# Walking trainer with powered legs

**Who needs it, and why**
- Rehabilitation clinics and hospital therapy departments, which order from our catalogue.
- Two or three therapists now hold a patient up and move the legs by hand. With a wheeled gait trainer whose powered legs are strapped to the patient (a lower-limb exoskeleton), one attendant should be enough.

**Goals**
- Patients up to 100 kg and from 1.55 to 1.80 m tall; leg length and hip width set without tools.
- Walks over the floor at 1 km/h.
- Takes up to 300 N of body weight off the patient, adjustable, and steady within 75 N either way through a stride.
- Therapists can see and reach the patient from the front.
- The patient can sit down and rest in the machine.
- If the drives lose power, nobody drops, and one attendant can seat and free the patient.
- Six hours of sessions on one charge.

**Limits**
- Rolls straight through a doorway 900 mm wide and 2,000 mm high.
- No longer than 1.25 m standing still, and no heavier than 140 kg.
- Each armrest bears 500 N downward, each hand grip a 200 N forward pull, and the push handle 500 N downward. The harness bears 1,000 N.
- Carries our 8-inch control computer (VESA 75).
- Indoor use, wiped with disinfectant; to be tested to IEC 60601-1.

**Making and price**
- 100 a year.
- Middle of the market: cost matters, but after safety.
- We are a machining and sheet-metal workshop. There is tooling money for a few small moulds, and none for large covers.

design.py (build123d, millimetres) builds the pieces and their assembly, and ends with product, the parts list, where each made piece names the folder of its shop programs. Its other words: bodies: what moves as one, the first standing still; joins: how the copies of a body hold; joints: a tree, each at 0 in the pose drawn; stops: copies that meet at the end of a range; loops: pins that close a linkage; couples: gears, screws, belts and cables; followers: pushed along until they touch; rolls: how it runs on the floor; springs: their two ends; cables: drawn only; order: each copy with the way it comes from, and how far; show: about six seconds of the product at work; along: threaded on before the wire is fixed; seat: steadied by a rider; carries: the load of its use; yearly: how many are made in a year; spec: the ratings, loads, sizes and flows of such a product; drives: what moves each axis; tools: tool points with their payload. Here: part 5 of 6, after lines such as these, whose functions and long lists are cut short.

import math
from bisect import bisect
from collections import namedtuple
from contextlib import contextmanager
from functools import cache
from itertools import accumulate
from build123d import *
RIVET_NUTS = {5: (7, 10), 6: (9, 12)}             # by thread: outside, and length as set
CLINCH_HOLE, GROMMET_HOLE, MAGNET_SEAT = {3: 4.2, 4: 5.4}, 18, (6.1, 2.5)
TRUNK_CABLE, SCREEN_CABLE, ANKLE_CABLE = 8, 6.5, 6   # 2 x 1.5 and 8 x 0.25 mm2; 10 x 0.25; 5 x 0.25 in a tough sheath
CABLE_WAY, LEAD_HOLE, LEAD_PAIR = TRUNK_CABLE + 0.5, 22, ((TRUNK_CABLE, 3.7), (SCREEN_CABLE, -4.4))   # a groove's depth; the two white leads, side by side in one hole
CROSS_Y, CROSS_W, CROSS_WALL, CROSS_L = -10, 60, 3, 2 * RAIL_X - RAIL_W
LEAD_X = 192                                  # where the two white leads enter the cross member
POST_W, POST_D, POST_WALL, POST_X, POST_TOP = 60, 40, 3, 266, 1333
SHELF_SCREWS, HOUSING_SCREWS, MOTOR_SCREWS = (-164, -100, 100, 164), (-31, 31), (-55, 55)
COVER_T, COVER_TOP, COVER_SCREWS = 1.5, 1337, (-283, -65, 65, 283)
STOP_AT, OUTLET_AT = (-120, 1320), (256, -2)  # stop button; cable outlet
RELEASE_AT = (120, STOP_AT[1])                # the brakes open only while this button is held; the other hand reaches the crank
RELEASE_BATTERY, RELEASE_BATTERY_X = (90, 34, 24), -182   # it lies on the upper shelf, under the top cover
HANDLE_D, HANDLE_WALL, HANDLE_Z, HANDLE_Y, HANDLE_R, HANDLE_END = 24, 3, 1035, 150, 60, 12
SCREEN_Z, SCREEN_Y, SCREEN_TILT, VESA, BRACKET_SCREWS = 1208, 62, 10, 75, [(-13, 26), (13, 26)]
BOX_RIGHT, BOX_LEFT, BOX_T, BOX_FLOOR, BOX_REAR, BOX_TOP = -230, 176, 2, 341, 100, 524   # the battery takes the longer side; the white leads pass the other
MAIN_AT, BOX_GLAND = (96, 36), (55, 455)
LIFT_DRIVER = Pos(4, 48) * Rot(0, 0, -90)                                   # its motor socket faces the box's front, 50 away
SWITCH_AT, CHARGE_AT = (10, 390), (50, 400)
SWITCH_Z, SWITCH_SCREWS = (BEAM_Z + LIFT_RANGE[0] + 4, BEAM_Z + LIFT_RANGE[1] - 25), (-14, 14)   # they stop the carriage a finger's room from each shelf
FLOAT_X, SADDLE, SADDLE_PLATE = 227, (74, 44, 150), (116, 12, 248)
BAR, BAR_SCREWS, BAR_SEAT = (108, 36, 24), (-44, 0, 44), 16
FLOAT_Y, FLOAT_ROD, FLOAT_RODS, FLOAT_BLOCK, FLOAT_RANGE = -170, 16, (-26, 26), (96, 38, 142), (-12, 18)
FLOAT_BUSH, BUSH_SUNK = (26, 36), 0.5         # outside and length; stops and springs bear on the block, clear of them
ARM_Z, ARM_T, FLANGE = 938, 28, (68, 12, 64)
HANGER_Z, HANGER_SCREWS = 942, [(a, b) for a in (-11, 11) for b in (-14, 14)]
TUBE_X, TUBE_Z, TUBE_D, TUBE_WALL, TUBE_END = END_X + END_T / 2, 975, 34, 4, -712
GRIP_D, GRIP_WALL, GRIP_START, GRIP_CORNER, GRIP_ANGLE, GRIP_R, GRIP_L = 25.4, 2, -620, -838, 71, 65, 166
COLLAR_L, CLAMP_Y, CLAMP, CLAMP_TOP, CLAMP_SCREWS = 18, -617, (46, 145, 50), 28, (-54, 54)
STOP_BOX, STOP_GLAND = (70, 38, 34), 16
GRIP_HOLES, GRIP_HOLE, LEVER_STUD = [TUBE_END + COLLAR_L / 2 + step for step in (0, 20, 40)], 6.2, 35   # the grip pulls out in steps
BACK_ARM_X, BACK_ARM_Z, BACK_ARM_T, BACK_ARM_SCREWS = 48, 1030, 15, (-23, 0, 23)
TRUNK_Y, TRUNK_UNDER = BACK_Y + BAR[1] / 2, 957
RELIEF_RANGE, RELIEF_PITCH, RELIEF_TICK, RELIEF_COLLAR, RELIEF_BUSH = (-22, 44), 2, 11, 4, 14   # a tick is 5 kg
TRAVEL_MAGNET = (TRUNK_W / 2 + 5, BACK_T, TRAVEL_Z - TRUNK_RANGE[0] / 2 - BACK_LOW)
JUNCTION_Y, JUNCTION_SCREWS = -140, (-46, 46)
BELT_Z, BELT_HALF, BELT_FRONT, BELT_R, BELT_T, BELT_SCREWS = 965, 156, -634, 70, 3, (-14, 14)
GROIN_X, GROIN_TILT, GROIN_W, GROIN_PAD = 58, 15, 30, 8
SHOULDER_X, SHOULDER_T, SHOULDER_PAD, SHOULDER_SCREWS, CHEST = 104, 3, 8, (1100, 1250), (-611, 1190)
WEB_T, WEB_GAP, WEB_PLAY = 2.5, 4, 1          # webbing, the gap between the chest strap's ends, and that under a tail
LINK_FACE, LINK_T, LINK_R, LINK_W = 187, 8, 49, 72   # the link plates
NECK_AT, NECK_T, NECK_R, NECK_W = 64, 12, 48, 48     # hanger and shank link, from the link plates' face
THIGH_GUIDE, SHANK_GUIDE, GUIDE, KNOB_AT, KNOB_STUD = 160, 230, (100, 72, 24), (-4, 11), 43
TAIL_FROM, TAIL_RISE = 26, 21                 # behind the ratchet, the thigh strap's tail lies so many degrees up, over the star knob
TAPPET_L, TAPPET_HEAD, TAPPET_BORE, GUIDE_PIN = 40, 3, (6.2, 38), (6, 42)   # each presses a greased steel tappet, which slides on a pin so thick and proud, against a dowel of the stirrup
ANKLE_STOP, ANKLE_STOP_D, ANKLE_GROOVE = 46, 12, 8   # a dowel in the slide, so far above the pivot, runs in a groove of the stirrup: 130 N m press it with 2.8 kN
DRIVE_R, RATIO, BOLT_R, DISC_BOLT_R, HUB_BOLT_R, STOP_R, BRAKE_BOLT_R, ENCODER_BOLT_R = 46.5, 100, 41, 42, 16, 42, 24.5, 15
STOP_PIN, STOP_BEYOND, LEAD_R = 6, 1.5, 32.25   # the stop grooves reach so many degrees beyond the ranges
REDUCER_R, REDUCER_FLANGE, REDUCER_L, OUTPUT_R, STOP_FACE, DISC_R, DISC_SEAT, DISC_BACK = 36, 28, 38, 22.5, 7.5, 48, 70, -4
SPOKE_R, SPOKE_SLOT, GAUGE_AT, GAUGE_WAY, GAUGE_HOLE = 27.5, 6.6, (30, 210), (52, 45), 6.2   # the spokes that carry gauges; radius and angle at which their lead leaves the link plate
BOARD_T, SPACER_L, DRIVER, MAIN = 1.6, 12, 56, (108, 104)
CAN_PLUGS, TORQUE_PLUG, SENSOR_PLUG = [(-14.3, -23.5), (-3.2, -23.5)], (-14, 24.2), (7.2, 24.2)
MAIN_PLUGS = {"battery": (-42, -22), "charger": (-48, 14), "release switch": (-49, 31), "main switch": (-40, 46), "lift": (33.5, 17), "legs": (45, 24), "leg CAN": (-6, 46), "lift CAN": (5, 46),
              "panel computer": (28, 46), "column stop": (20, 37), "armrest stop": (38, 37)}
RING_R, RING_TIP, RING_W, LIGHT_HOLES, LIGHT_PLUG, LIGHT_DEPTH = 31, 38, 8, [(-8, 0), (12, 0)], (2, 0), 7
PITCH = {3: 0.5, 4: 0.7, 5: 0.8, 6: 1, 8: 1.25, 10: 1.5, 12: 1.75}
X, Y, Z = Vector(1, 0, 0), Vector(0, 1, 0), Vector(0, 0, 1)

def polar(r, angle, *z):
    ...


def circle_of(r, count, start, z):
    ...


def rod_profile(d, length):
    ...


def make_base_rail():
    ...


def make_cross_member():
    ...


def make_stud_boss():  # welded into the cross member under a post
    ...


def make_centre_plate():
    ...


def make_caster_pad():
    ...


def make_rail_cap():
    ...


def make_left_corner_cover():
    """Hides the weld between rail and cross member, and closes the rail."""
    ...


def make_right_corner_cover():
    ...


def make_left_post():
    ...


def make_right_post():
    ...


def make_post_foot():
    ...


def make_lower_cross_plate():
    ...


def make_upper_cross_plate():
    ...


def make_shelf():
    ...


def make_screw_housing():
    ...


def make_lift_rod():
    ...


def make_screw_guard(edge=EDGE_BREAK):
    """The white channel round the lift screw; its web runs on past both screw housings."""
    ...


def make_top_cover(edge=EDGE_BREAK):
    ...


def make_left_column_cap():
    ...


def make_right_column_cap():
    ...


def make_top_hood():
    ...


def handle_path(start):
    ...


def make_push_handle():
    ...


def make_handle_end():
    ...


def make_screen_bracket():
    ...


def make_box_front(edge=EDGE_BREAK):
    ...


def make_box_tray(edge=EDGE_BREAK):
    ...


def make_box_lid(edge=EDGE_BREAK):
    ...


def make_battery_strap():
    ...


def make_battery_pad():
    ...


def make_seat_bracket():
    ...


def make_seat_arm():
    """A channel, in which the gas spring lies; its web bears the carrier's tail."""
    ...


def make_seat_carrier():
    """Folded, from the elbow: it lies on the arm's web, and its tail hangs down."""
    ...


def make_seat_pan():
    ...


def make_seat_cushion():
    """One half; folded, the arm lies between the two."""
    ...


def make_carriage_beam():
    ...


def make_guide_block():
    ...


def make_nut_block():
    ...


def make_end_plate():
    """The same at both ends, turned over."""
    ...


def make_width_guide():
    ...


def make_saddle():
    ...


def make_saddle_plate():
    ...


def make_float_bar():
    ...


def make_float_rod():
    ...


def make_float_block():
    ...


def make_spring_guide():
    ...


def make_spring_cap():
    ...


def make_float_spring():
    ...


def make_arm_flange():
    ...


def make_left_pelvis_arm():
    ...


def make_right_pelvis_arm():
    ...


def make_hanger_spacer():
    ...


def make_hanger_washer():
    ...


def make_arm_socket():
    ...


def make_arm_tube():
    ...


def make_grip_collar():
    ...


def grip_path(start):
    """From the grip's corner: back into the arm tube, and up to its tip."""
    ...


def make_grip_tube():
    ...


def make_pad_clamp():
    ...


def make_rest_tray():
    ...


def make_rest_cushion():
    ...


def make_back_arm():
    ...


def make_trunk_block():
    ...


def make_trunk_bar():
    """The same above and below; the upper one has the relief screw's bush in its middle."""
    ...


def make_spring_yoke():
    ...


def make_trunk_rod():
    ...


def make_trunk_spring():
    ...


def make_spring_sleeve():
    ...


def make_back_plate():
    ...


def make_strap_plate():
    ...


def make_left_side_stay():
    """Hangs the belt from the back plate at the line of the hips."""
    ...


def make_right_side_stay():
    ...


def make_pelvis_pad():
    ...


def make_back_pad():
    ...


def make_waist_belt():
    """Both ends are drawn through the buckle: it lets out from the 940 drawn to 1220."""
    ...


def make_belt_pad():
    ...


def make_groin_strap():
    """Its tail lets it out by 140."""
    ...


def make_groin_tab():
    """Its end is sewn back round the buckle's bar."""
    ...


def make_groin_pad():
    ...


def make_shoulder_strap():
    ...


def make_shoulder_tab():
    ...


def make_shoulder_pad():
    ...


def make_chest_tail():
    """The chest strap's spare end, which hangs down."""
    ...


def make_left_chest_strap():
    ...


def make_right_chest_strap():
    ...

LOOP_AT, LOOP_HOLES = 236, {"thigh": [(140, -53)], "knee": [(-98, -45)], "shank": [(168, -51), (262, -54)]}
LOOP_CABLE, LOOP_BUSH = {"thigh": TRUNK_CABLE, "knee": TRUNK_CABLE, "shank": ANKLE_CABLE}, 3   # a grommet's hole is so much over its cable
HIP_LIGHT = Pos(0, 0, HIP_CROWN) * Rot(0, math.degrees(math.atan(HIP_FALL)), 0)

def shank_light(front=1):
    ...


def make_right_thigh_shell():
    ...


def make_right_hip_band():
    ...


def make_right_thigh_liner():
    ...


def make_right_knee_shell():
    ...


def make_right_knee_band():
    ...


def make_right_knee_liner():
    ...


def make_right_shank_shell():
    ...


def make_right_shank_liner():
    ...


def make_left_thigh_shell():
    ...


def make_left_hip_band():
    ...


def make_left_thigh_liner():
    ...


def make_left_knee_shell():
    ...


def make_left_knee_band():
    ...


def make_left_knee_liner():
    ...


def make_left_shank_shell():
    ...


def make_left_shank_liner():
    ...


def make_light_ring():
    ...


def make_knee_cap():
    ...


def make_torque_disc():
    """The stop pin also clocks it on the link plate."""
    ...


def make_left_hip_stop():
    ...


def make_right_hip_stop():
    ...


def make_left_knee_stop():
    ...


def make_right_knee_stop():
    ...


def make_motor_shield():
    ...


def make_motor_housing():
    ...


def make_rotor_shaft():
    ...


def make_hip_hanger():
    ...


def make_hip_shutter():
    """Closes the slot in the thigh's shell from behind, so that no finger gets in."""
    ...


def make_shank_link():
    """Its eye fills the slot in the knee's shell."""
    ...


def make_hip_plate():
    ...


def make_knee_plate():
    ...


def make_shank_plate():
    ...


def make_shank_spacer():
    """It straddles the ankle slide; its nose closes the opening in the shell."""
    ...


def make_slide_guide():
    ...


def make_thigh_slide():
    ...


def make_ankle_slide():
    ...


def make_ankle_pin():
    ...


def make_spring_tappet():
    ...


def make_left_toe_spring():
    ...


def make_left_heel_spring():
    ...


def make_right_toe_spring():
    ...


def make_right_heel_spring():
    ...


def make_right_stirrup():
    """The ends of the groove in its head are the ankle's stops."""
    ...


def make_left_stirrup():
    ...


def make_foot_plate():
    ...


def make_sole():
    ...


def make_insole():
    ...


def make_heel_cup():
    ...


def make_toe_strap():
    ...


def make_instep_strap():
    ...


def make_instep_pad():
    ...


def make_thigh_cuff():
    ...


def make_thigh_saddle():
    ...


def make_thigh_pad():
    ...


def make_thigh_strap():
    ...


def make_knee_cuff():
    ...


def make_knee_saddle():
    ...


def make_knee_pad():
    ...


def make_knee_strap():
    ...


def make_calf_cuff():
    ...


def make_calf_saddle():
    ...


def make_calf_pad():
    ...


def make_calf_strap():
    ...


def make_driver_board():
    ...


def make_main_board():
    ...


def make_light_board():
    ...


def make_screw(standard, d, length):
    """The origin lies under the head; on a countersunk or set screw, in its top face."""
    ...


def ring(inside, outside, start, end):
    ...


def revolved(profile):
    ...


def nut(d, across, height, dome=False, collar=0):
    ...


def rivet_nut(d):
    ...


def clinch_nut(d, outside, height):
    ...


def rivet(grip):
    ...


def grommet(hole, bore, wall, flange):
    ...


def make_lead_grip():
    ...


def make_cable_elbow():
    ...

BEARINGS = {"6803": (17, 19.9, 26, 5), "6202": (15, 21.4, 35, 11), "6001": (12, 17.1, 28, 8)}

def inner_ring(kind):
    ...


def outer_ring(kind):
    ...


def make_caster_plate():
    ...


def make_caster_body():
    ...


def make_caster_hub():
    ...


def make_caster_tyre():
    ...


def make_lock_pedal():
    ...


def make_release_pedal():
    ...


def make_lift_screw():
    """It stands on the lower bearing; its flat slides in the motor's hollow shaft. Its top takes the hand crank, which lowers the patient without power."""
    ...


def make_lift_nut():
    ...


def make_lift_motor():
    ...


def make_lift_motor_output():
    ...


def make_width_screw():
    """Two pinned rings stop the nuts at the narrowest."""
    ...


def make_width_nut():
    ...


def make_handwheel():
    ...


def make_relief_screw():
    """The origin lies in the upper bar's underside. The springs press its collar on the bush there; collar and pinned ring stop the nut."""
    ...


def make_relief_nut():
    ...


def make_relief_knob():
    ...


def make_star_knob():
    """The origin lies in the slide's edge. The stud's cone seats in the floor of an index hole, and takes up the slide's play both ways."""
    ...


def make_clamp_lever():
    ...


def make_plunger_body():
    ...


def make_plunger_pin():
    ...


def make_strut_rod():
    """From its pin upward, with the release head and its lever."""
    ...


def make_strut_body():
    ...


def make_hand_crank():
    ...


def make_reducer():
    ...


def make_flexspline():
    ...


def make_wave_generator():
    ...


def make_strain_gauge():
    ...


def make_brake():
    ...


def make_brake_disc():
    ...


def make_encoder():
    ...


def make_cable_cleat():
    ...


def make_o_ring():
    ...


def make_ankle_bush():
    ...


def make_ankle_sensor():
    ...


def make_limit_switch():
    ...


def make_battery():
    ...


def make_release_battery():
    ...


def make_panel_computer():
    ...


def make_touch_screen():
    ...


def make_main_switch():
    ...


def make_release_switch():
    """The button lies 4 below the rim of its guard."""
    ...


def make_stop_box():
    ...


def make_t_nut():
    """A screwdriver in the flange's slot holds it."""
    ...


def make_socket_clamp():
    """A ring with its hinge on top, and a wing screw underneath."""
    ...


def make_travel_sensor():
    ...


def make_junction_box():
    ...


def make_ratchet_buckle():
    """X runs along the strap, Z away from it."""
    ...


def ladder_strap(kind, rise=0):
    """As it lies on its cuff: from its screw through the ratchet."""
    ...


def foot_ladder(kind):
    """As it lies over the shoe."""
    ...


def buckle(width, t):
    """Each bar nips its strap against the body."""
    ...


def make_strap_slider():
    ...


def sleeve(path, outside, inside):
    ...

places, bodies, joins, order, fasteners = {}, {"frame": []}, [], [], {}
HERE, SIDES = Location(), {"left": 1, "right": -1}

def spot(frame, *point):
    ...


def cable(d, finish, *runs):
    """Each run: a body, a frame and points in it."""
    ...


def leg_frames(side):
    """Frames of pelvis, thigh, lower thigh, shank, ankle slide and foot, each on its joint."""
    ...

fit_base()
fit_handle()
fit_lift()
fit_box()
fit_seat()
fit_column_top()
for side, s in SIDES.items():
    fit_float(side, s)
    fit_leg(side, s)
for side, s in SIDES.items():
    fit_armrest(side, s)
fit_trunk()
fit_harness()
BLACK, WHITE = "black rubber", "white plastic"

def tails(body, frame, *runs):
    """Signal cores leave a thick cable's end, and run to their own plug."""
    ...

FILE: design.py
def wire_frame():
    board = BOX_FLOOR + BOX_T + SPACER_L + BOARD_T + 8
    main = {name: (MAIN_AT[0] + x, MAIN_AT[1] + y, board) for name, (x, y) in MAIN_PLUGS.items()}
    cable(7, BLACK, ("frame", HERE, (-44, 0, 400), (-10, 0, 400), (36, 8, 396), main["battery"]))
    driver = lambda x, y, z=-3: spot(LIFT_DRIVER, x, y, board + z)
    cable(6, BLACK, ("frame", HERE, main["lift"], (116, 50, 392), (74, 44, 402), (32, 42, 391), driver(6, 16, 0)))
    cable(5, BLACK, ("frame", HERE, driver(DRIVER / 2, 0), driver(DRIVER / 2 + 16, 0), (18, -16, 368), (56, -18, 394), (110, -4, 412), (154, 10, 420), (158, 22, 442), (140, 24, 449)))
    cable(3, BLACK, ("frame", HERE, main["lift CAN"], (92, 70, 392), (46, 54, 418), (-12, 53, 392), driver(*CAN_PLUGS[1])))
    tails("frame", Pos(*MAIN_AT, BOX_FLOOR + BOX_T), *[(MAIN_PLUGS[lead], MAIN_PLUGS[plug]) for lead, plug in (("legs", "leg CAN"), ("legs", "armrest stop"), ("panel computer", "column stop"), ("panel computer", "release switch"))])
    cable(3, BLACK, ("frame", HERE, driver(-3, 24), (33, 51, 396), (70, 24, 418), (112, 17, 419), (150, 28, 424), (152, 32, 450), (140, 34, 456)))
    cable(3, BLACK, ("frame", HERE, (SWITCH_AT[0], 83, SWITCH_AT[1]), (18, 72, 388), (42, 76, 380), main["main switch"]))
    cable(4, BLACK, ("frame", HERE, (CHARGE_AT[0], 82, CHARGE_AT[1]), (50, 68, 399), (49, 54, 386), main["charger"]))
    for k, z in enumerate(SWITCH_Z):
        cable(3, BLACK, ("frame", HERE, (-34, 0, z - 19), (-36 - 4 * k, 12, z - 55), (-43.4 - 3.2 * k, 40, 570), (-43.4 - 3.2 * k, 40, 525), (-43.4 - 3.2 * k, 41, 500), (-20, 66 + 4 * k, 455), (22 + 3 * k, 48 - 3 * k, 400), driver(5.5 + 3.2 * k, 24)))
    ends = [(284, 3, 1150), (264, -2, 1280), (*OUTLET_AT, COVER_TOP - 14), (*OUTLET_AT, COVER_TOP + 6)], [(282, -6, 1130), (272, -9, 1184), (POST_X, 15, SCREEN_Z - 2.5), (POST_X, 30, SCREEN_Z - 2), (POST_X, SCREEN_Y, SCREEN_Z - 2)]
    for k, (d, offset), plug, end in zip((1, -1), LEAD_PAIR, ("legs", "panel computer"), ends):
        y, across = BOX_GLAND[0] + offset, CROSS_Y + offset
        cable(d, WHITE, ("frame", HERE, main[plug], (131 + 5 * k, y + 10 - 8 * k, 424), *[(BOX_LEFT + x, y, BOX_GLAND[1] - z) for x, z in ((-26, 7), (-8, 0), (1, 0), (10, 0), (26, 8))], (214 + 4 * k, y - 6, 420), (208 + 4 * k, 30, 340), (186 + 10 * k, 0, 275),
                         (180 + 11 * k, across, 245), (LEAD_X, across, 210), (LEAD_X, across, 194), (199 + k, across - 1, 169 + 3 * k), (222, CROSS_Y, 155 + 5 * k), (254 - 2 * k, offset - 6, 168 + 2 * k),
                         (POST_X, offset, 198), (POST_X, offset, 220), (270, offset, 400), (284, offset, 950), *end))
    for k, start in ((-1, [(STOP_AT[0], -8, STOP_AT[1]), (-100, -14, STOP_AT[1]), (0, -17, STOP_AT[1]), (140, -14, STOP_AT[1])]), (1, [(RELEASE_AT[0] + x, y, RELEASE_AT[1]) for x, y in ((0, 0), (12, -7), (40, -6))])):
        cable(3, BLACK, ("frame", HERE, *start, (226, 1.6 * k, STOP_AT[1]), (242, 1 + 1.6 * k, STOP_AT[1]), (262, 11 + 2 * k, 1308), (274 + 2 * k, 6, 1260), (POST_X + 2 * k, 7, SCREEN_Z + 9), (POST_X + 1.6 * k, 20, SCREEN_Z + 3),
                         (POST_X + 1.6 * k, SCREEN_Y, SCREEN_Z + 3)))
    cable(3, BLACK, ("frame", HERE, (RELEASE_BATTERY_X + RELEASE_BATTERY[0] / 2, -6, 1314), (-127, -12, 1311), (-60, -14, 1311), (60, -14, 1311), (100, -12, 1311), (113, -5, 1314), (115, 0, 1317)))
    hanging = [(*OUTLET_AT, COVER_TOP + 8), (256, -16, 1346), (256, -40, 1344), (256, -68, 1322), (256, -88, 1265), (250, -125, 1182), (243, -174, 1117), (228, -220, 1066)]
    slack = [(185, -242, 1022), (135, -238, 965), (110, -232, 865), (108, -200, 833), (108, -168, 865), (116, -164, 950), (126, -152, 1000), (111, -142, 1027), (85, JUNCTION_Y, BACK_ARM_Z)]
    cable(TRUNK_CABLE, BLACK, ("frame", HERE, *hanging), ("carriage", HERE, *slack))  # the loop is long enough for the whole lift
    beside = -TUBE_X - TUBE_D / 2 - 2
    cable(4, BLACK, ("carriage", HERE, *[(-TUBE_X - CLAMP[0] / 2 - STOP_GLAND, CLAMP_Y + y, TUBE_Z) for y in (8, 22, STOP_BOX[0] / 2 + 4)], (beside - 16, -545, TUBE_Z),
                     *[(beside - 2, y, TUBE_Z) for y in range(-480, -279, 40)], (beside - 20, -215, TUBE_Z + 6),
                     (beside + 6, -150, 1018), (-280, -85, 1030), (-130, -90, 1060), (-48, -110, 1069), (40, -130, 1072), (66, JUNCTION_Y, 1070), (73, JUNCTION_Y, 1053)))
    cable(3, BLACK, ("carriage", HERE, (TRAVEL_MAGNET[0], TRUNK_Y + 6, 1030), (62, -340, 1033), (60, -230, 1047), (62, -178, 1048)))
    path = Edge.make_spline([Vector(p) for p in hanging[1:]])
    quarters = round(4 * path.length / 7)
    wrap = [path @ (k / quarters) + X.cross(path % (k / quarters)).normalized().rotate(Axis((0, 0, 0), path % (k / quarters)), 90 * k) * (TRUNK_CABLE + 3) / 2 for k in range(quarters + 1)]
    cable(3, BLACK, ("frame", HERE, *map(tuple, wrap)))

def wire_leg(side, s):
    pelvis, thigh, lower, shank, ankle, _ = leg_frames(side)
    top, upper, knee, calf = (f"{side} {b}" for b in ("pelvis", "thigh", "lower thigh", "shank"))
    hanger, link, f = pelvis * Pos(0, 0, LINK_FACE) * Rot(0, 0, 180), shank * Pos(0, 0, LINK_FACE), -s
    ahead = lambda *row: [(x, f * y, z) for x, y, z in row]
    groove, board, low_board = NECK_AT + NECK_T - CABLE_WAY / 2, NECK_AT + NECK_T + SPACER_L, GUIDE[2] + SPACER_L + BOARD_T + 6
    start = [(73, -178, 1040), (84, -225, 1035), (112, -256, 995), (134, -272, 935)] if s > 0 else [(73, -178, 1020), (69, -225, 1028), (30, -258, 1030), (-60, -262, 1030), (-112, -266, 995), (-134, -274, 935)]
    cable(TRUNK_CABLE, BLACK, ("carriage", HERE, *start), (top, HERE, (s * 178, -292, 925), (s * 206, -320, 941), *[(s * (FLOAT_X + (CABLE_WAY - ARM_T) / 2 - proud), y, HANGER_Z) for proud, y in ((2, -345), (0, -365), (0, -410), (2, -430))], (s * 207, -456, 943), (s * 197, -482, 961), (s * 221, -513, 1008), (s * 249, -538, 996)),
          (top, hanger, (116, 0, groove), (100, 0, groove), (70, 0, groove), (54, 0, groove + 1.5), (44.5, 1, groove + 7), (28.5, 9.5, board + 8), (19, 13, board + 12), (6, 16, board + 14)))
    cable(3, BLACK, (top, hanger, (LEAD_R, 0, 60), (LEAD_R, 0, 76), (33, 0, board), (28, 0, board + 4)))
    cable(2, BLACK, (top, hanger, (10, -26, 78), (13, -33, 84), (14.5, -32, board + 6), (14.5, -24, board + 5)))
    cable(2, BLACK, (top, hanger, (-3, 14, 84), (-3, 24, 85.5), (-3, 32, board), (-3, 31, board + 6), (-3, 24, board + 4)))
    cable(3, BLACK, (top, hanger, (15.5, 24, board + 4), (10, 25, board + 13), (-6, 14, board + 15)), (upper, thigh * HIP_LIGHT, (*LIGHT_PLUG, -LIGHT_DEPTH - 4)))
    slack = [(-102, -29, 234.5), (-134, 0, 224), (-140, 20, 230), (-131, 36, 242), (-103, 39, 257), (-70, 26, 264)]  # a loop in the knee shell: the bent knee takes 65 of its 110 spare
    hip_hole, knee_hole, out, back = (x for holes in LOOP_HOLES.values() for x, _ in holes)
    cable(TRUNK_CABLE, BLACK, (top, hanger, (6, -16, board + 10), (-15, -12, board + 13)), (upper, thigh, *ahead((48, -12, 284), (94, 0, 270), (130, -11, 246), *[(hip_hole, y, LOOP_AT) for y in (-42, -53, -64)], (144, -86, 241), (166, -121, 252), (228, -172, 268))),
          (knee, lower, *ahead((-116, -145, 260), (-100, -80, 238), (knee_hole, -50, LOOP_AT), (knee_hole, -41, LOOP_AT), *slack, (-43, 30, 267), (-22, 34, 268.5))),
          (calf, link, *ahead((-2, 34, 82), (18.5, 25.5, 83), (35, 8, 80), (43.5, 3, 76), (54, 1, 72.5), (68, 1.5, groove), (90, 1.8, groove), (126, 1.8, groove), (165, 0, 62)), (SHANK_GUIDE - 28, -8, low_board + 14), (SHANK_GUIDE - 6, -16, low_board + 3)))
    cable(3, BLACK, (calf, link, *ahead((LEAD_R, 0, 60), (LEAD_R + 1, -1, 68), (42, -4, groove - 2), (60, -4, groove - 2.3), (126, -4, groove - 2.3), (165, -7, 54), (SHANK_GUIDE - 28, 0, low_board - 3))))
    cable(2, BLACK, (calf, link, *ahead((20, 0, 83), (34, -4, 81), (50, -4.5, groove + 2.4), (90, -4.5, groove + 2.4), (126, -4.5, groove + 2.4), (165, -7, 68)), (SHANK_GUIDE - 20, -18, low_board + 18), (SHANK_GUIDE + 3, -24, low_board - 2)))
    cable(2, BLACK, (calf, link, *ahead((27, -8, 80), (36, -5, 78), (50, -4.5, groove + 0.2), (90, -4.5, groove + 0.2), (126, -4.5, groove + 0.2), (150, -4, 58), (172, 8, 50)), (SHANK_GUIDE - 34, 20, low_board + 10), (SHANK_GUIDE - 14.5, 23.5, low_board - 1)))
    cable(3, BLACK, (calf, link, (SHANK_GUIDE - 15.5, -24, low_board - 2), (204, -28, 54), (188, -24, 66), (204, -14, 78), (255, -4, 78)), (calf, shank * shank_light(f), (*LIGHT_PLUG, -LIGHT_DEPTH - 4)))  # round the ankle lead's bight
    tails(top, hanger * Pos(0, 0, NECK_AT + NECK_T), ((6, 16), CAN_PLUGS[0]), ((6, -16), CAN_PLUGS[1]), ((6, -16), TORQUE_PLUG))
    tails(calf, link * Pos(SHANK_GUIDE, 0, GUIDE[2]) * Rot(0, 0, 180), ((6, 16), CAN_PLUGS[0]), ((6, 16), TORQUE_PLUG), ((14, 4 * f), SENSOR_PLUG))
    r, angle = GAUGE_WAY
    gauges = [polar(SPOKE_R, a, DISC_BACK - 1.4) for a in range(GAUGE_AT[1], GAUGE_AT[0] + 361, 30)] + [polar(r + out, angle, z) for out, z in ((-17, -6.5), (-5, -6.8), (-0.3, -4.2), (0, 1), (0.5, 10))]
    for body, frame, k, end in ((upper, thigh, 1, (94, 0, 270)), (knee, lower, -1, slack[0])):
        cable(2, BLACK, (body, frame * Pos(0, 0, LINK_FACE) * Rot(0, 0, 90 - 90 * k), *gauges, (56, 26, 30)), (body, frame, *ahead(end)))
    bight = [(255, -34, 240), (226, -20, 254), (204, 8, 255), (220, 35, 252), (268, 27, 241)]  # it rolls in the shell: 250 from grommet to sensor, of which the longest shank takes 220
    cable(ANKLE_CABLE, BLACK, (calf, shank, *ahead((SHANK_GUIDE - 14, -4, LINK_FACE + low_board + 4), (184, -14, LOOP_AT), (out, -40, LOOP_AT), (out, -51, LOOP_AT), (out, -62, LOOP_AT), (206, -120, 250), (256, -160, 262), (278, -135, 254),
                                                   (back - 2, -84, 240), (back, -62, LOOP_AT), (back, -47, LOOP_AT), *bight)), (f"{side} ankle", ankle, *ahead((-54, 5, 223), (-29, 0, 217))))


wire_frame()
for side, s in SIDES.items():
    wire_leg(side, s)


# ---------------------------------------------------------------- pieces
WHITE_COAT, GREY_COAT, ANODISED, DARK = "#eeeef3 paint", "#8b8c93 paint", "#1f1f23 anodised", "#1b1b1e plastic"
AL, STRONG_AL, STEEL, SHEET, SHAFT, INOX = "aluminium 6061-T6", "aluminium 7075-T6", "mild steel S235", "steel DC01", "hardened shaft steel", "stainless steel 304"
MADE = [
    (STEEL, GREY_COAT, "Base rail", "Cross member", "Stud boss", "Caster pad"),
    (STEEL, WHITE_COAT, "Left post", "Right post", "Post foot", "Push handle", "Handle end"),
    (SHEET, WHITE_COAT, "Screw guard", "Top cover", "Box front", "Box tray", "Box lid", "Battery strap"),
    (SHEET, "black paint", "Screen bracket"),
    (SHAFT, "chrome", "Lift rod", "Width guide", "Float rod", "Trunk rod"),
    (AL, WHITE_COAT, "Centre plate", "Lower cross plate", "Upper cross plate", "Shelf", "Screw housing", "Seat bracket", "Seat arm", "Seat carrier", "End plate", "Saddle plate", "Float bar", "Float block",
     "Arm flange", "Left pelvis arm", "Right pelvis arm", "Back arm", "Back plate"),
    (AL, ANODISED, "Carriage beam", "Guide block", "Nut block", "Saddle", "Hanger washer", "Grip collar", "Pad clamp", "Hanger spacer", "Trunk block", "Trunk bar", "Spring yoke",
     "Thigh saddle", "Knee saddle", "Calf saddle", "Motor shield", "Motor housing", "Shank spacer"),
    ("aluminium 5052-H32", ANODISED, "Heel cup", "Thigh cuff", "Knee cuff", "Calf cuff"),
    (AL, "aluminium", "Slide guide"),
    (STRONG_AL, "aluminium", "Hip hanger", "Hip plate", "Knee plate", "Shank plate", "Thigh slide", "Left hip stop", "Right hip stop", "Left knee stop", "Right knee stop"),
    (STRONG_AL, ANODISED, "Shank link", "Ankle slide", "Left stirrup", "Right stirrup", "Foot plate"),
    ("alloy steel 42CrMo4", "blackened steel", "Torque disc", "Spring tappet"),
    (INOX, "stainless steel", "Arm socket", "Arm tube", "Grip tube", "Rotor shaft", "Ankle pin", "Spring sleeve", "Strap plate"),
    ("spring steel", "blackened steel", "Float spring", "Trunk spring", "Left toe spring", "Left heel spring", "Right toe spring", "Right heel spring"),
    ("acetal (POM)", "white plastic", "Spring guide", "Spring cap"),
    ("resin", GREY_COAT, "Rail cap", "Left corner cover", "Right corner cover"),
    ("resin", WHITE_COAT, "Left column cap", "Right column cap", "Top hood", "Knee cap",
     *[f"{side} {part}" for side in ("Left", "Right") for part in ("thigh shell", "hip band", "knee shell", "knee band", "shank shell")]),
    ("resin", "#19191c paint", "Hip shutter", *[f"{side} {link} liner" for side in ("Left", "Right") for link in ("thigh", "knee", "shank")]),
    ("resin", "#6db4ff plastic", "Light ring"),
    ("ABS", DARK, "Rest tray"),
    ("plywood", "#1d1d20 paint", "Seat pan"),
    ("foam", "#55555e rubber", "Seat cushion"),
    ("foam", "#1d1d20 rubber", "Rest cushion", "Back pad", "Pelvis pad", "Groin pad", "Instep pad", "Belt pad", "Shoulder pad", "Thigh pad", "Knee pad", "Calf pad", "Battery pad"),
    # Polyester webbing, coated with polyurethane so that it soaks up no disinfectant
    ("fabric", "#17171a rubber", "Waist belt", "Groin strap", "Groin tab", "Shoulder strap", "Left chest strap", "Right chest strap", "Toe strap", "Instep strap",
     "Thigh strap", "Knee strap", "Calf strap", "Shoulder tab", "Left side stay", "Right side stay", "Chest tail"),
    ("rubber", BLACK, "Sole", "Insole"),
    ("FR4", "green plastic", "Main board", "Driver board", "Light board")]


def bought(name, finish, material, grams, threads=None):
    return {"bought": name, "finish": finish, "material": material, "grams": grams, **({"threads": threads} if threads else {})}


def threads(d, points, way, depth, male=False, pitch=None):
    return [{"male": male, "d": d, "pitch": pitch or PITCH[d], "from": list(p), "to": list(Vector(p) + way * depth)} for p in points]


CASTER = "twin-wheel medical caster 100 mm, 100 kg; the front pair with total lock"
REDUCER = "strain wave reducer size 20, 100:1, full-length high-torque cup, 93 x 38, 52 N m rated and 107 peak, with crossed-roller output bearing, seal and loose rigid wave generator"
MOTOR = "frameless torque motor 69 x 16, 48 V 230 W, 0.73 N m, 1.5 N m peak at 13 A, with thermistor"
BRAKE = "spring-applied brake 56 x 13, 48 V 7 W, 1.3 N m"
GEAR_MOTOR = "brushless worm gear motor 48 V 150 W, 240 rpm, 4 N m, four-start worm that can be turned back, hollow shaft 12"
LIFT_SCREW, WIDTH_SCREW = "lead screw Tr20x4 with bronze nut and safety nut, ends machined", "lead screw Tr16x4, left and right hand, with two bronze nuts and stop rings, ends machined"
RELIEF_SCREW = "lead screw Tr12x2 with flanged bronze nut, collar and stop ring, end machined"
PLUNGER, COMPUTER = "index plunger 8 mm, M12x1.5, sprung", "8 inch panel computer 12 V 12 W, VESA 75"
GAS_SPRING = "locking gas spring 10/28 with release lever, stroke 100, 150 N, locks rigid to 10 kN"
BOUGHT = {
    "Caster plate": bought(CASTER, "zinc steel", STEEL, 190), "Caster body": bought(CASTER, "#e4e4e8 plastic", "PA6", 170),
    "Caster hub": bought(CASTER, "#c9c9cf plastic", "PA6", 150), "Caster tyre": bought(CASTER, "#2c2c30 rubber", "TPU", 55),
    "Lock pedal": bought(CASTER, "#d8391f plastic", "PA6", 5), "Release pedal": bought(CASTER, "#4fb84a plastic", "PA6", 10),
    "Lift motor": bought(GEAR_MOTOR, "aluminium", AL, 1500, threads(6, [(x, 0, 0) for x in MOTOR_SCREWS], -Z, 10)), "Lift motor output": bought(GEAR_MOTOR, "steel", "steel C45", 130),
    "Lift screw": bought(LIFT_SCREW, "blackened steel", "steel C45", 1550), "Lift nut": bought(LIFT_SCREW, "bronze", "phosphor bronze", 350),
    "Width screw": bought(WIDTH_SCREW, "blackened steel", "steel C45", 860), "Width nut": bought(WIDTH_SCREW, "bronze", "phosphor bronze", 170),
    "Relief screw": bought(RELIEF_SCREW, "blackened steel", "steel C45", 115), "Relief nut": bought(RELIEF_SCREW, "bronze", "phosphor bronze", 22),
    "Relief knob": bought("star knob 50, bore 12", "black plastic", "bakelite", 38, threads(5, [(14, 0, 7)], -X, 8)), "Relief bush": bought("flanged bronze bush 12x14x25", "bronze", "sintered bronze", 8),
    "Handwheel": bought("spoked handwheel 100 with revolving handle, bore 12", "black plastic", "bakelite", 150, threads(5, [(14, 0, 12)], -X, 8)),
    "Ball bush 25": bought("self-aligning linear ball bearing 25x40x58, 3.8 kN", "steel", "bearing steel 100Cr6", 170),
    "Ball bush 16": bought("self-aligning linear ball bearing 16x26x36, 2.2 kN", "steel", "bearing steel 100Cr6", 40),
    "Bronze bush 25": bought("sintered bronze bush 25x30x30", "bronze", "sintered bronze", 45), "Ankle bush": bought("flanged bronze bush 25x30x26", "bronze", "sintered bronze", 40),
    "Buffer": bought("urethane buffer ring 26x40x22", "#cfd08e rubber", "TPU", 20),
    "Reducer": bought(REDUCER, "steel", "alloy steel 42CrMo4", 720),
    "Flexspline": bought(REDUCER, "steel", "alloy steel 42CrMo4", 170, threads(6, circle_of(HUB_BOLT_R, 8, 0, 0), Z, 11.5)), "Wave generator": bought(REDUCER, "steel", "bearing steel 100Cr6", 90),
    "Strain gauge": bought("foil strain gauge for shear, half bridge 2 x 350 ohm, sealed", "#c98a2b plastic", "PET", 0.03),
    "Stator": bought(MOTOR, "copper", "copper", 190), "Rotor": bought(MOTOR, "steel", "steel C45", 58),
    "Brake": bought(BRAKE, "blackened steel", STEEL, 150, threads(3, circle_of(ENCODER_BOLT_R, 2, 90, 81), -Z, 6)), "Brake disc": bought(BRAKE, "steel", STEEL, 25),
    "Encoder": bought("multi-turn absolute magnetic encoder 16 bit, 3.3 V, proof against stray fields", "green plastic", "FR4", 7),
    "Sensor magnet": bought("encoder magnet 6 x 2.5, magnetised across its diameter", "chrome", "steel C45", 0.5), "Magnet": {"bought": "MAGNET 6x2.5"}, "O ring": {"bought": "ORING 69x1.5"},
    "Ankle sensor": bought("magnetic angle sensor 12 bit, 3.3 V", DARK, "PA6", 8), "Limit switch": bought("contactless Hall sensor, flat, 12 V, 5 mT", "#d9b21f plastic", "PA6", 8),
    "Star knob": bought("star knob 36 with stud M8x49, dog point with a coned end", "#f0f0f4 plastic", "steel C45", 34, threads(8, [(0, 0, 1)], Z, KNOB_STUD - 1, True)),
    "Clamp lever": bought("clamp lever with stud M6x35", DARK, "steel C45", 19, threads(6, [(0, 0, 0)], Z, LEVER_STUD, True)),
    "Plunger body": bought(PLUNGER, "blackened steel", "steel C45", 22, threads(12, [(0, 0, 0)], -Z, 7, True, 1.5)), "Plunger pin": bought(PLUNGER, DARK, "steel C45", 20),
    "Strut rod": bought(GAS_SPRING, "chrome", "steel C45", 180), "Strut body": bought(GAS_SPRING, "black paint", "steel C45", 300),
    "Battery": bought("lithium-ion battery pack 48 V 20 Ah 30 A, with protection board and thermistor", "#2456a8 plastic", "ABS", 5000),
    "Release battery": bought("lithium-polymer pack 48 V 300 mAh 2 A, with protection board", "#2456a8 plastic", "ABS", 110),
    "Panel computer": bought(COMPUTER, "#eeeef3 plastic", "ABS", 620, threads(4, [(x * VESA / 2, 0, z * VESA / 2) for x in (1, -1) for z in (1, -1)], Y, 9)),
    "Touch screen": bought(COMPUTER, "#101418 plastic", "glass", 50), "Main switch": {"bought": "SWITCH rocker"},
    "Release switch": bought("momentary push button 16 mm with guard collar, spring return, one open contact, 60 V 2 A", "#d9b21f plastic", "PA6", 12, threads(16, [(0, 0, 0)], -Z, 10, True, 1)),
    "Stop button": bought("latching emergency stop button 16 mm, two closed contacts, 60 V 3 A", "#d0201c plastic", "PA6", 20, threads(16, [(0, 0, 0)], -Z, 10, True, 1)),
    "Charging socket": bought("charging socket GX16, 60 V 7 A", "chrome", "zinc", 15, threads(16, [(0, 0, 0)], -Z, 10, True, 1)),
    "Panel nut": bought("panel nut M16x1", "chrome", "brass C360", 2.8, threads(16, [(0, 0, 0)], Z, 3, False, 1)),
    "Junction box": bought("junction box with terminals and glands, 60 V 30 A", "#d8d8dc plastic", "ABS", 90), "Grommet": bought("push-in grommet 18 x 12", BLACK, "rubber", 2),
    "Loop grommet": bought("split strain-relief grommet for an 11 hole and an 8 cable", BLACK, "rubber", 0.5), "Sensor grommet": bought("split strain-relief grommet for a 9 hole and a 6 cable", BLACK, "rubber", 0.4),
    "Cord grip": bought("screw-down cord grip for an 18 hole and two leads", BLACK, "TPE", 2), "Lead grip": bought("screw-down cord grip for a 22 hole, split insert for an 8 and a 6.5 cable", BLACK, "TPE", 4),
    "Gauge grommet": bought("split rubber bush for a 6.2 hole and a 2 lead", BLACK, "rubber", 0.1), "Lead grommet": bought("push-in grommet 22 x 16", BLACK, "rubber", 2.5),
    "Cable elbow": bought("right-angle cord grip bush for an 18 hole and an 8 cable", BLACK, "TPE", 4),
    "Handle sleeve": bought("foam grip tube 24 x 36", "#8e909a rubber", "foam", 60), "Grip sleeve": bought("foam grip tube 25 x 38", "#8e909a rubber", "foam", 25),
    "Grip cap": bought("tube end plug 25.4, head 36", "#d8d8dc plastic", "TPE", 6),
    **{f"{kind} ladder strap": bought(f"ladder strap 22 x {length} for a ratchet buckle, 72 Shore D", DARK, "TPU", round(length / 14))
       for kind, length in {"Left thigh": 230, "Right thigh": 230, "Knee": 175, "Calf": 200, "Toe": 165, "Instep": 200}.items()},
    "T nut": bought("T nut M5 for straps, slotted flange 15", "stainless steel", INOX, 2.7, threads(5, [(0, 0, -2)], Z, 4.4)), "Cable cleat": bought("cable cleat, two holes at 20", "white plastic", "PA6", 0.3),
    "Ratchet buckle": bought("ratchet buckle for a 22 mm ladder strap, 1.5 kN", ANODISED, AL, 24), "Chest buckle": bought("side-release buckle 25", "#2a2a2e plastic", "acetal (POM)", 9),
    "Belt buckle": bought("adjustable harness buckle 50 with a safety lock, glass-filled, 3 kN", "#2a2a2e plastic", "PA6", 28),
    "Groin buckle": bought("adjustable harness buckle 30 with a safety lock, glass-filled, 2 kN", "#2a2a2e plastic", "PA6", 18),
    "Shoulder buckle": bought("adjustable side-release buckle 50", "#2a2a2e plastic", "acetal (POM)", 18), "Strap slider": bought("three-bar slider 25", "#3a3a40 plastic", "acetal (POM)", 2.5),
    "Travel sensor": bought("contactless linear Hall position sensor, 60 travel, 3.3 V", DARK, "PA6", 18),
    "Socket clamp": bought("hinged tube clamp 46 with wing screw", "stainless steel", INOX, 50),
    "Stop box": bought("flanged box for a 16 mm button, with gland", "#d9b21f plastic", "ABS", 35, threads(16, [(0, 0, STOP_BOX[2])], -Z, 10, False, 1)),
    "Hand crank": bought("hand crank 80 with hexagon bit 8", "zinc steel", "steel C45", 110), "Crank grommet": bought("push-in grommet 18 x 8", BLACK, "rubber", 2.5),
    "Board spacer": bought("round spacer 3.2x5x12", "white plastic", "PA6", 0.2),
    "Wide washer": bought("washer ISO 7093 M6", "zinc steel", STEEL, 2.8), "Wide washer M5": bought("washer ISO 7093 M5", "zinc steel", STEEL, 1.5),
    **{f"Washer M{d}": {"bought": f"ISO7089 M{d}"} for d in (4, 6)},
    **{f"Rivet nut M{d}": bought(f"rivet nut M{d}, small countersunk head", "zinc steel", STEEL, d - 3, threads(d, [(0, 0, -3)], -Z, length - 3)) for d, (_, length) in RIVET_NUTS.items()},
    **{f"Clinch nut M{d}": {"bought": f"CLINCH M{d}"} for d in CLINCH_HOLE}, "Clinch stud": {"bought": "STUD M4x10"}, "Standoff": {"bought": "STANDOFF M3x14"},
    "Insert": {"bought": "INSERT M3x4"}, **{f"Rivet 4x{grip}": {"bought": f"RIVET 4x{grip}"} for grip in (5.5, 6)}, "Locking nut M4": {"bought": "ISO10511 M4"}, "Stud M8x35": {"bought": "ROD M8x35"},
    **{f"Hardened dowel {size}": bought(f"hardened dowel ISO 8734 {size}", "steel", "bearing steel 100Cr6", grams) for size, grams in (("6x20", 4.4), ("6x55", 12), ("8x28", 11), ("10x32", 20), ("10x45", 28), ("10x60", 37), ("12x24", 21))},
    "Dome nut M8": {"bought": "DIN1587 M8", "finish": WHITE_COAT}, "Dome nut M6": {"bought": "DIN1587 M6"},
    **{f"Dowel {size}": {"bought": f"ISO2338 {size}"} for size in ("5x16", "6x12")},
    **{f"{ring} ring {kind}": {"bought": f"BEARING {kind}"} for ring in ("Inner", "Outer") for kind in BEARINGS},
    **{name: {"bought": f"{standard} M{d}x{length}"} for name, (standard, d, length) in fasteners.items()}}
BOUGHT["Countersunk screw M5x12"]["finish"], BOUGHT["Button screw M4x10"]["finish"] = WHITE_COAT, "stainless steel"


def copies(piece, shape=None):
    shape = shape or make_screw(*fasteners[piece])
    return [place * shape for place in places[piece]]


if __name__ == "__main__":
    assembly = Compound(children=[
        *copies("Cross member", make_cross_member()),  # Cross member
        *copies("Stud boss", make_stud_boss()),  # Stud boss
        *copies("Base rail", make_base_rail()),  # Base rail
        *copies("Caster pad", make_caster_pad()),  # Caster pad
        *copies("Left corner cover", make_left_corner_cover()),  # Left corner cover
        *copies("Right corner cover", make_right_corner_cover()),  # Right corner cover
        *copies("Stud M8x35", revolved([(r, -z) for r, z in rod_profile(8, 35)])),  # Stud M8x35
        *copies("Grommet", grommet(GROMMET_HOLE, 12, POST_WALL, 2)),  # Grommet
        *copies("Post foot", make_post_foot()),  # Post foot
        *copies("Left post", make_left_post()),  # Left post
        *copies("Rivet nut M6", rivet_nut(6)),  # Rivet nut M6
        *copies("Right post", make_right_post()),  # Right post
        *copies("Dome nut M8", nut(8, 13, 6.4, True)),  # Dome nut M8
        *copies("Rivet nut M5", rivet_nut(5)),  # Rivet nut M5
        *copies("Centre plate", make_centre_plate()),  # Centre plate
        *copies("Rail cap", make_rail_cap()),  # Rail cap
        *copies("Caster plate", make_caster_plate()),  # Caster plate
        *copies("Caster body", make_caster_body()),  # Caster body
        *copies("Caster tyre", make_caster_tyre()),  # Caster tyre
        *copies("Caster hub", make_caster_hub()),  # Caster hub
        *copies("Lock pedal", make_lock_pedal()),  # Lock pedal
        *copies("Release pedal", make_release_pedal()),  # Release pedal
        *copies("Push handle", make_push_handle()),  # Push handle
        *copies("Handle end", make_handle_end()),  # Handle end
        *copies("Handle sleeve", sleeve(handle_path(POST_D / 2 + 22), 36, HANDLE_D)),  # Handle sleeve
        *copies("Lower cross plate", make_lower_cross_plate()),  # Lower cross plate
        *copies("Dowel 6x12", revolved(rod_profile(6, 12))),  # Dowel 6x12
        *copies("Shelf", make_shelf()),  # Shelf
        *copies("Lift motor", make_lift_motor()),  # Lift motor
        *copies("Lift motor output", make_lift_motor_output()),  # Lift motor output
        *copies("Screw housing", make_screw_housing()),  # Screw housing
        *copies("Inner ring 6202", inner_ring("6202")),  # Inner ring 6202
        *copies("Outer ring 6202", outer_ring("6202")),  # Outer ring 6202
        *copies("Lift rod", make_lift_rod()),  # Lift rod
        *copies("Buffer", ring(26, 40, 0, 22)),  # Buffer
        *copies("Lift screw", make_lift_screw()),  # Lift screw
        *copies("Lift nut", make_lift_nut()),  # Lift nut
        *copies("Carriage beam", make_carriage_beam()),  # Carriage beam
        *copies("Guide block", make_guide_block()),  # Guide block
        *copies("Ball bush 25", ring(25.02, 40, 0, 58)),  # Ball bush 25
        *copies("Nut block", make_nut_block()),  # Nut block
        *copies("Magnet", revolved(rod_profile(6, 2.5))),  # Magnet
        *copies("Back arm", make_back_arm()),  # Back arm
        *copies("End plate", make_end_plate()),  # End plate
        *copies("Inner ring 6001", inner_ring("6001")),  # Inner ring 6001
        *copies("Outer ring 6001", outer_ring("6001")),  # Outer ring 6001
        *copies("Width nut", make_width_nut()),  # Width nut
        *copies("Width screw", make_width_screw()),  # Width screw
        *copies("Saddle", make_saddle()),  # Saddle
        *copies("Bronze bush 25", ring(25.06, 30.04, 0, 30)),  # Bronze bush 25
        *copies("Width guide", make_width_guide()),  # Width guide
        *copies("Handwheel", make_handwheel()),  # Handwheel
        *copies("Upper cross plate", make_upper_cross_plate()),  # Upper cross plate
        *copies("Screw guard", make_screw_guard()),  # Screw guard
        *copies("Clinch nut M3", clinch_nut(3, 6.3, 1.5)),  # Clinch nut M3
        *copies("Limit switch", make_limit_switch()),  # Limit switch
        *copies("Box front", make_box_front()),  # Box front
        *copies("Box tray", make_box_tray()),  # Box tray
        *copies("Clinch nut M4", clinch_nut(4, 7.9, 2)),  # Clinch nut M4
        *copies("Clinch stud", revolved([(0, 0), (2, 0), (2, 9.5), (1.55, 10), (0, 10)])),  # Clinch stud
        *copies("Standoff", ring(3, CLINCH_HOLE[3], 0, BOX_T + SPACER_L)),  # Standoff
        *copies("Main board", make_main_board()),  # Main board
        *copies("Driver board", make_driver_board()),  # Driver board
        *copies("Battery", make_battery()),  # Battery
        *copies("Battery pad", make_battery_pad()),  # Battery pad
        *copies("Battery strap", make_battery_strap()),  # Battery strap
        *copies("Locking nut M4", nut(4, 7, 3.2, collar=1.8)),  # Locking nut M4
        *copies("Main switch", make_main_switch()),  # Main switch
        *copies("Charging socket", revolved([(0, -16), (8, -16), (8, 0), (10, 0), (10, 2), (8, 2), (8, 7), (6.5, 7), (6.5, -4), (0, -4)])),  # Charging socket
        *copies("Panel nut", nut(16, 19, 3)),  # Panel nut
        *copies("Cord grip", grommet(GROMMET_HOLE, 11.8, BOX_T, 6)),  # Cord grip
        *copies("Lead grip", make_lead_grip()),  # Lead grip
        *copies("Lead grommet", grommet(LEAD_HOLE, 16, CROSS_WALL, 2)),  # Lead grommet
        *copies("Box lid", make_box_lid()),  # Box lid
        *copies("Crank grommet", grommet(GROMMET_HOLE, 8.8, BOX_T, 6)),  # Crank grommet
        *copies("Hand crank", make_hand_crank()),  # Hand crank
        *copies("Release switch", make_release_switch()),  # Release switch
        *copies("Release battery", make_release_battery()),  # Release battery
        *copies("Seat bracket", make_seat_bracket()),  # Seat bracket
        *copies("Seat arm", make_seat_arm()),  # Seat arm
        *copies("Seat carrier", make_seat_carrier()),  # Seat carrier
        *copies("Strut rod", make_strut_rod()),  # Strut rod
        *copies("Strut body", make_strut_body()),  # Strut body
        *copies("Hardened dowel 10x32", revolved(rod_profile(10, 32))),  # Hardened dowel 10x32
        *copies("Hardened dowel 10x45", revolved(rod_profile(10, 45))),  # Hardened dowel 10x45
        *copies("Hardened dowel 10x60", revolved(rod_profile(10, 60))),  # Hardened dowel 10x60
        *copies("Plunger body", make_plunger_body()),  # Plunger body
        *copies("Plunger pin", make_plunger_pin()),  # Plunger pin
        *copies("Seat pan", make_seat_pan()),  # Seat pan
        *copies("Wide washer", ring(6.4, 18, 0, 1.6)),  # Wide washer
        *copies("Seat cushion", make_seat_cushion()),  # Seat cushion
        *copies("Top cover", make_top_cover()),  # Top cover
        *copies("Stop button", revolved([(0, -28), (8, -28), (8, 0), (10, 0), (10, 6), (6, 6), (6, 10), (15, 10), (15, 20, 6), (0, 20)])),  # Stop button
        *copies("Cable elbow", make_cable_elbow()),  # Cable elbow
        *copies("Top hood", make_top_hood()),  # Top hood
        *copies("Left column cap", make_left_column_cap()),  # Left column cap
        *copies("Right column cap", make_right_column_cap()),  # Right column cap
        *copies("Screen bracket", make_screen_bracket()),  # Screen bracket
        *copies("Panel computer", make_panel_computer()),  # Panel computer
        *copies("Touch screen", make_touch_screen()),  # Touch screen
        *copies("Saddle plate", make_saddle_plate()),  # Saddle plate
        *copies("Float bar", make_float_bar()),  # Float bar
        *copies("Float rod", make_float_rod()),  # Float rod
        *copies("Spring guide", make_spring_guide()),  # Spring guide
        *copies("Float spring", make_float_spring()),  # Float spring
        *copies("Float block", make_float_block()),  # Float block
        *copies("Ball bush 16", ring(FLOAT_ROD + 0.02, FLOAT_BUSH[0], 0, FLOAT_BUSH[1])),  # Ball bush 16
        *copies("Spring cap", make_spring_cap()),  # Spring cap
        *copies("Arm flange", make_arm_flange()),  # Arm flange
        *copies("Left pelvis arm", make_left_pelvis_arm()),  # Left pelvis arm
        *copies("Reducer", make_reducer()),  # Reducer
        *copies("Flexspline", make_flexspline()),  # Flexspline
        *copies("Wave generator", make_wave_generator()),  # Wave generator
        *copies("O ring", make_o_ring()),  # O ring
        *copies("Motor shield", make_motor_shield()),  # Motor shield
        *copies("Inner ring 6803", inner_ring("6803")),  # Inner ring 6803
        *copies("Outer ring 6803", outer_ring("6803")),  # Outer ring 6803
        *copies("Rotor shaft", make_rotor_shaft()),  # Rotor shaft
        *copies("Rotor", ring(38, 47, 46, 59)),  # Rotor
        *copies("Motor housing", make_motor_housing()),  # Motor housing
        *copies("Stator", ring(48, 68.96, 44.5, 60.5)),  # Stator
        *copies("Hip hanger", make_hip_hanger()),  # Hip hanger
        *copies("Brake", make_brake()),  # Brake
        *copies("Brake disc", make_brake_disc()),  # Brake disc
        *copies("Encoder", make_encoder()),  # Encoder
        *copies("Sensor magnet", revolved(rod_profile(6, 2.5))),  # Sensor magnet
        *copies("Left hip stop", make_left_hip_stop()),  # Left hip stop
        *copies("Right hip stop", make_right_hip_stop()),  # Right hip stop
        *copies("Left knee stop", make_left_knee_stop()),  # Left knee stop
        *copies("Right knee stop", make_right_knee_stop()),  # Right knee stop
        *copies("Hip shutter", make_hip_shutter()),  # Hip shutter
        *copies("Cable cleat", make_cable_cleat()),  # Cable cleat
        *copies("Hardened dowel 6x20", revolved(rod_profile(6, 20))),  # Hardened dowel 6x20
        *copies("Torque disc", make_torque_disc()),  # Torque disc
        *copies("Strain gauge", make_strain_gauge()),  # Strain gauge
        *copies("Hip plate", make_hip_plate()),  # Hip plate
        *copies("Board spacer", ring(3.2, 5, 0, SPACER_L)),  # Board spacer
        *copies("Slide guide", make_slide_guide()),  # Slide guide
        *copies("Thigh slide", make_thigh_slide()),  # Thigh slide
        *copies("Shank link", make_shank_link()),  # Shank link
        *copies("Knee plate", make_knee_plate()),  # Knee plate
        *copies("Left knee liner", make_left_knee_liner()),  # Left knee liner
        *copies("Left knee band", make_left_knee_band()),  # Left knee band
        *copies("Shank spacer", make_shank_spacer()),  # Shank spacer
        *copies("Shank plate", make_shank_plate()),  # Shank plate
        *copies("Ankle slide", make_ankle_slide()),  # Ankle slide
        *copies("Ankle bush", make_ankle_bush()),  # Ankle bush
        *copies("Left stirrup", make_left_stirrup()),  # Left stirrup
        *copies("Right stirrup", make_right_stirrup()),  # Right stirrup
        *copies("Hardened dowel 12x24", revolved(rod_profile(ANKLE_STOP_D, 24))),  # Hardened dowel 12x24
        *copies("Hardened dowel 6x55", revolved(rod_profile(GUIDE_PIN[0], 55))),  # Hardened dowel 6x55
        *copies("Spring tappet", make_spring_tappet()),  # Spring tappet
        *copies("Hardened dowel 8x28", revolved(rod_profile(8, 28))),  # Hardened dowel 8x28
        *copies("Ankle pin", make_ankle_pin()),  # Ankle pin
        *copies("Ankle sensor", make_ankle_sensor()),  # Ankle sensor
        *copies("Left toe spring", make_left_toe_spring()),  # Left toe spring
        *copies("Left heel spring", make_left_heel_spring()),  # Left heel spring
        *copies("Left thigh liner", make_left_thigh_liner()),  # Left thigh liner
        *copies("Left shank liner", make_left_shank_liner()),  # Left shank liner
        *copies("Left hip band", make_left_hip_band()),  # Left hip band
        *copies("Left knee shell", make_left_knee_shell()),  # Left knee shell
        *copies("Insert", ring(3, 4, -4, 0)),  # Insert
        *copies("Gauge grommet", ring(2.4, GAUGE_HOLE + 0.1, -4, 0)),  # Gauge grommet
        *copies("Loop grommet", grommet(TRUNK_CABLE + LOOP_BUSH, TRUNK_CABLE - 0.2, 3, 1.5)),  # Loop grommet
        *copies("Sensor grommet", grommet(ANKLE_CABLE + LOOP_BUSH, ANKLE_CABLE - 0.2, 3, 1.5)),  # Sensor grommet
        *copies("Knee cap", make_knee_cap()),  # Knee cap
        *copies("Left thigh shell", make_left_thigh_shell()),  # Left thigh shell
        *copies("Light ring", make_light_ring()),  # Light ring
        *copies("Light board", make_light_board()),  # Light board
        *copies("Left shank shell", make_left_shank_shell()),  # Left shank shell
        *copies("Star knob", make_star_knob()),  # Star knob
        *copies("Knee saddle", make_knee_saddle()),  # Knee saddle
        *copies("Knee cuff", make_knee_cuff()),  # Knee cuff
        *copies("Ratchet buckle", make_ratchet_buckle()),  # Ratchet buckle
        *copies("Knee strap", make_knee_strap()),  # Knee strap
        *copies("T nut", make_t_nut()),  # T nut
        *copies("Wide washer M5", ring(5.3, 15, 0, 1.2)),  # Wide washer M5
        *copies("Knee ladder strap", ladder_strap("Knee")),  # Knee ladder strap
        *copies("Knee pad", make_knee_pad()),  # Knee pad
        *copies("Thigh saddle", make_thigh_saddle()),  # Thigh saddle
        *copies("Thigh cuff", make_thigh_cuff()),  # Thigh cuff
        *copies("Thigh strap", make_thigh_strap()),  # Thigh strap
        *copies("Left thigh ladder strap", ladder_strap("Thigh", TAIL_RISE)),  # Left thigh ladder strap
        *copies("Right thigh ladder strap", ladder_strap("Thigh", -TAIL_RISE)),  # Right thigh ladder strap
        *copies("Thigh pad", make_thigh_pad()),  # Thigh pad
        *copies("Calf saddle", make_calf_saddle()),  # Calf saddle
        *copies("Calf cuff", make_calf_cuff()),  # Calf cuff
        *copies("Calf strap", make_calf_strap()),  # Calf strap
        *copies("Calf ladder strap", ladder_strap("Calf")),  # Calf ladder strap
        *copies("Calf pad", make_calf_pad()),  # Calf pad
        *copies("Foot plate", make_foot_plate()),  # Foot plate
        *copies("Sole", make_sole()),  # Sole
        *copies("Insole", make_insole()),  # Insole

        *copies("Heel cup", make_heel_cup()),  # Heel cup
        *copies("Toe strap", make_toe_strap()),  # Toe strap
        *copies("Instep strap", make_instep_strap()),  # Instep strap
        *copies("Washer M4", ring(4.3, 9, 0, 0.8)),  # Washer M4
        *copies("Rivet 4x5.5", rivet(5.5)),  # Rivet 4x5.5
        *copies("Rivet 4x6", rivet(6)),  # Rivet 4x6
        *copies("Toe ladder strap", foot_ladder("Toe")),  # Toe ladder strap
        *copies("Instep ladder strap", foot_ladder("Instep")),  # Instep ladder strap
        *copies("Instep pad", make_instep_pad()),  # Instep pad
        *copies("Hanger washer", make_hanger_washer()),  # Hanger washer
        *copies("Hanger spacer", make_hanger_spacer()),  # Hanger spacer
        *copies("Right pelvis arm", make_right_pelvis_arm()),  # Right pelvis arm
        *copies("Right knee liner", make_right_knee_liner()),  # Right knee liner
        *copies("Right knee band", make_right_knee_band()),  # Right knee band
        *copies("Right toe spring", make_right_toe_spring()),  # Right toe spring
        *copies("Right heel spring", make_right_heel_spring()),  # Right heel spring
        *copies("Right thigh liner", make_right_thigh_liner()),  # Right thigh liner
        *copies("Right shank liner", make_right_shank_liner()),  # Right shank liner
        *copies("Right hip band", make_right_hip_band()),  # Right hip band
        *copies("Right knee shell", make_right_knee_shell()),  # Right knee shell
        *copies("Right thigh shell", make_right_thigh_shell()),  # Right thigh shell
        *copies("Right shank shell", make_right_shank_shell()),  # Right shank shell
        *copies("Dowel 5x16", revolved(rod_profile(5, 16))),  # Dowel 5x16
        *copies("Arm socket", make_arm_socket()),  # Arm socket
        *copies("Arm tube", make_arm_tube()),  # Arm tube
        *copies("Dome nut M6", nut(6, 10, 4.8, True)),  # Dome nut M6
        *copies("Washer M6", ring(6.4, 12, 0, 1.6)),  # Washer M6
        *copies("Socket clamp", make_socket_clamp()),  # Socket clamp
        *copies("Stop box", make_stop_box()),  # Stop box
        *copies("Pad clamp", make_pad_clamp()),  # Pad clamp
        *copies("Grip collar", make_grip_collar()),  # Grip collar
        *copies("Grip tube", make_grip_tube()),  # Grip tube
        *copies("Grip sleeve", sleeve(grip_path(TUBE_END - 8), 38, GRIP_D)),  # Grip sleeve
        *copies("Grip cap", revolved([(0, -12), (10.9, -12), (10.9, 0), (18, 0), (18, 3, 1.5), (0, 3)])),  # Grip cap
        *copies("Clamp lever", make_clamp_lever()),  # Clamp lever
        *copies("Rest tray", make_rest_tray()),  # Rest tray
        *copies("Rest cushion", make_rest_cushion()),  # Rest cushion
        *copies("Junction box", make_junction_box()),  # Junction box
        *copies("Back plate", make_back_plate()),  # Back plate
        *copies("Trunk bar", make_trunk_bar()),  # Trunk bar
        *copies("Spring yoke", make_spring_yoke()),  # Spring yoke
        *copies("Relief nut", make_relief_nut()),  # Relief nut
        *copies("Relief screw", make_relief_screw()),  # Relief screw
        *copies("Relief bush", revolved([(6.02, -1), (10, -1), (10, 0), (RELIEF_BUSH / 2 + 0.02, 0), (RELIEF_BUSH / 2 + 0.02, BAR[2]), (6.02, BAR[2])])),  # Relief bush
        *copies("Relief knob", make_relief_knob()),  # Relief knob
        *copies("Trunk rod", make_trunk_rod()),  # Trunk rod
        *copies("Trunk block", make_trunk_block()),  # Trunk block
        *copies("Trunk spring", make_trunk_spring()),  # Trunk spring
        *copies("Spring sleeve", make_spring_sleeve()),  # Spring sleeve
        *copies("Travel sensor", make_travel_sensor()),  # Travel sensor
        *copies("Strap plate", make_strap_plate()),  # Strap plate
        *copies("Left side stay", make_left_side_stay()),  # Left side stay
        *copies("Right side stay", make_right_side_stay()),  # Right side stay
        *copies("Pelvis pad", make_pelvis_pad()),  # Pelvis pad
        *copies("Back pad", make_back_pad()),  # Back pad
        *copies("Waist belt", make_waist_belt()),  # Waist belt
        *copies("Belt buckle", buckle(50, BELT_T)),  # Belt buckle
        *copies("Groin strap", make_groin_strap()),  # Groin strap
        *copies("Groin tab", make_groin_tab()),  # Groin tab
        *copies("Groin pad", make_groin_pad()),  # Groin pad
        *copies("Groin buckle", buckle(GROIN_W, WEB_T)),  # Groin buckle
        *copies("Belt pad", make_belt_pad()),  # Belt pad
        *copies("Shoulder strap", make_shoulder_strap()),  # Shoulder strap
        *copies("Shoulder tab", make_shoulder_tab()),  # Shoulder tab
        *copies("Shoulder buckle", buckle(50, SHOULDER_T)),  # Shoulder buckle
        *copies("Shoulder pad", make_shoulder_pad()),  # Shoulder pad
        *copies("Left chest strap", make_left_chest_strap()),  # Left chest strap
        *copies("Right chest strap", make_right_chest_strap()),  # Right chest strap
        *copies("Chest buckle", buckle(25, WEB_T)),  # Chest buckle
        *copies("Strap slider", make_strap_slider()),  # Strap slider
        *copies("Chest tail", make_chest_tail()),  # Chest tail
        *copies("Countersunk screw M3x8"),  # Countersunk screw M3x8
        *copies("Countersunk screw M5x8"),  # Countersunk screw M5x8
        *copies("Countersunk screw M5x10"),  # Countersunk screw M5x10
        *copies("Countersunk screw M5x12"),  # Countersunk screw M5x12
        *copies("Countersunk screw M5x14"),  # Countersunk screw M5x14
        *copies("Countersunk screw M5x20"),  # Countersunk screw M5x20
        *copies("Countersunk screw M5x30"),  # Countersunk screw M5x30
        *copies("Countersunk screw M6x20"),  # Countersunk screw M6x20
        *copies("Countersunk screw M6x25"),  # Countersunk screw M6x25
        *copies("Countersunk screw M8x25"),  # Countersunk screw M8x25
        *copies("Countersunk screw M8x30"),  # Countersunk screw M8x30
        *copies("Countersunk screw M8x55"),  # Countersunk screw M8x55
        *copies("Countersunk screw M10x20"),  # Countersunk screw M10x20
        *copies("Hexagon screw M6x10"),  # Hexagon screw M6x10
        *copies("Set screw M4x10"),  # Set screw M4x10
        *copies("Set screw M5x8"),  # Set screw M5x8
        *copies("Set screw M6x6"),  # Set screw M6x6
        *copies("Set screw M6x16"),  # Set screw M6x16
        *copies("Cap screw M3x12"),  # Cap screw M3x12
        *copies("Cap screw M5x20"),  # Cap screw M5x20
        *copies("Cap screw M5x50"),  # Cap screw M5x50
        *copies("Cap screw M6x16"),  # Cap screw M6x16
        *copies("Cap screw M6x20"),  # Cap screw M6x20
        *copies("Cap screw M6x25"),  # Cap screw M6x25
        *copies("Cap screw M6x30"),  # Cap screw M6x30
        *copies("Cap screw M6x40"),  # Cap screw M6x40
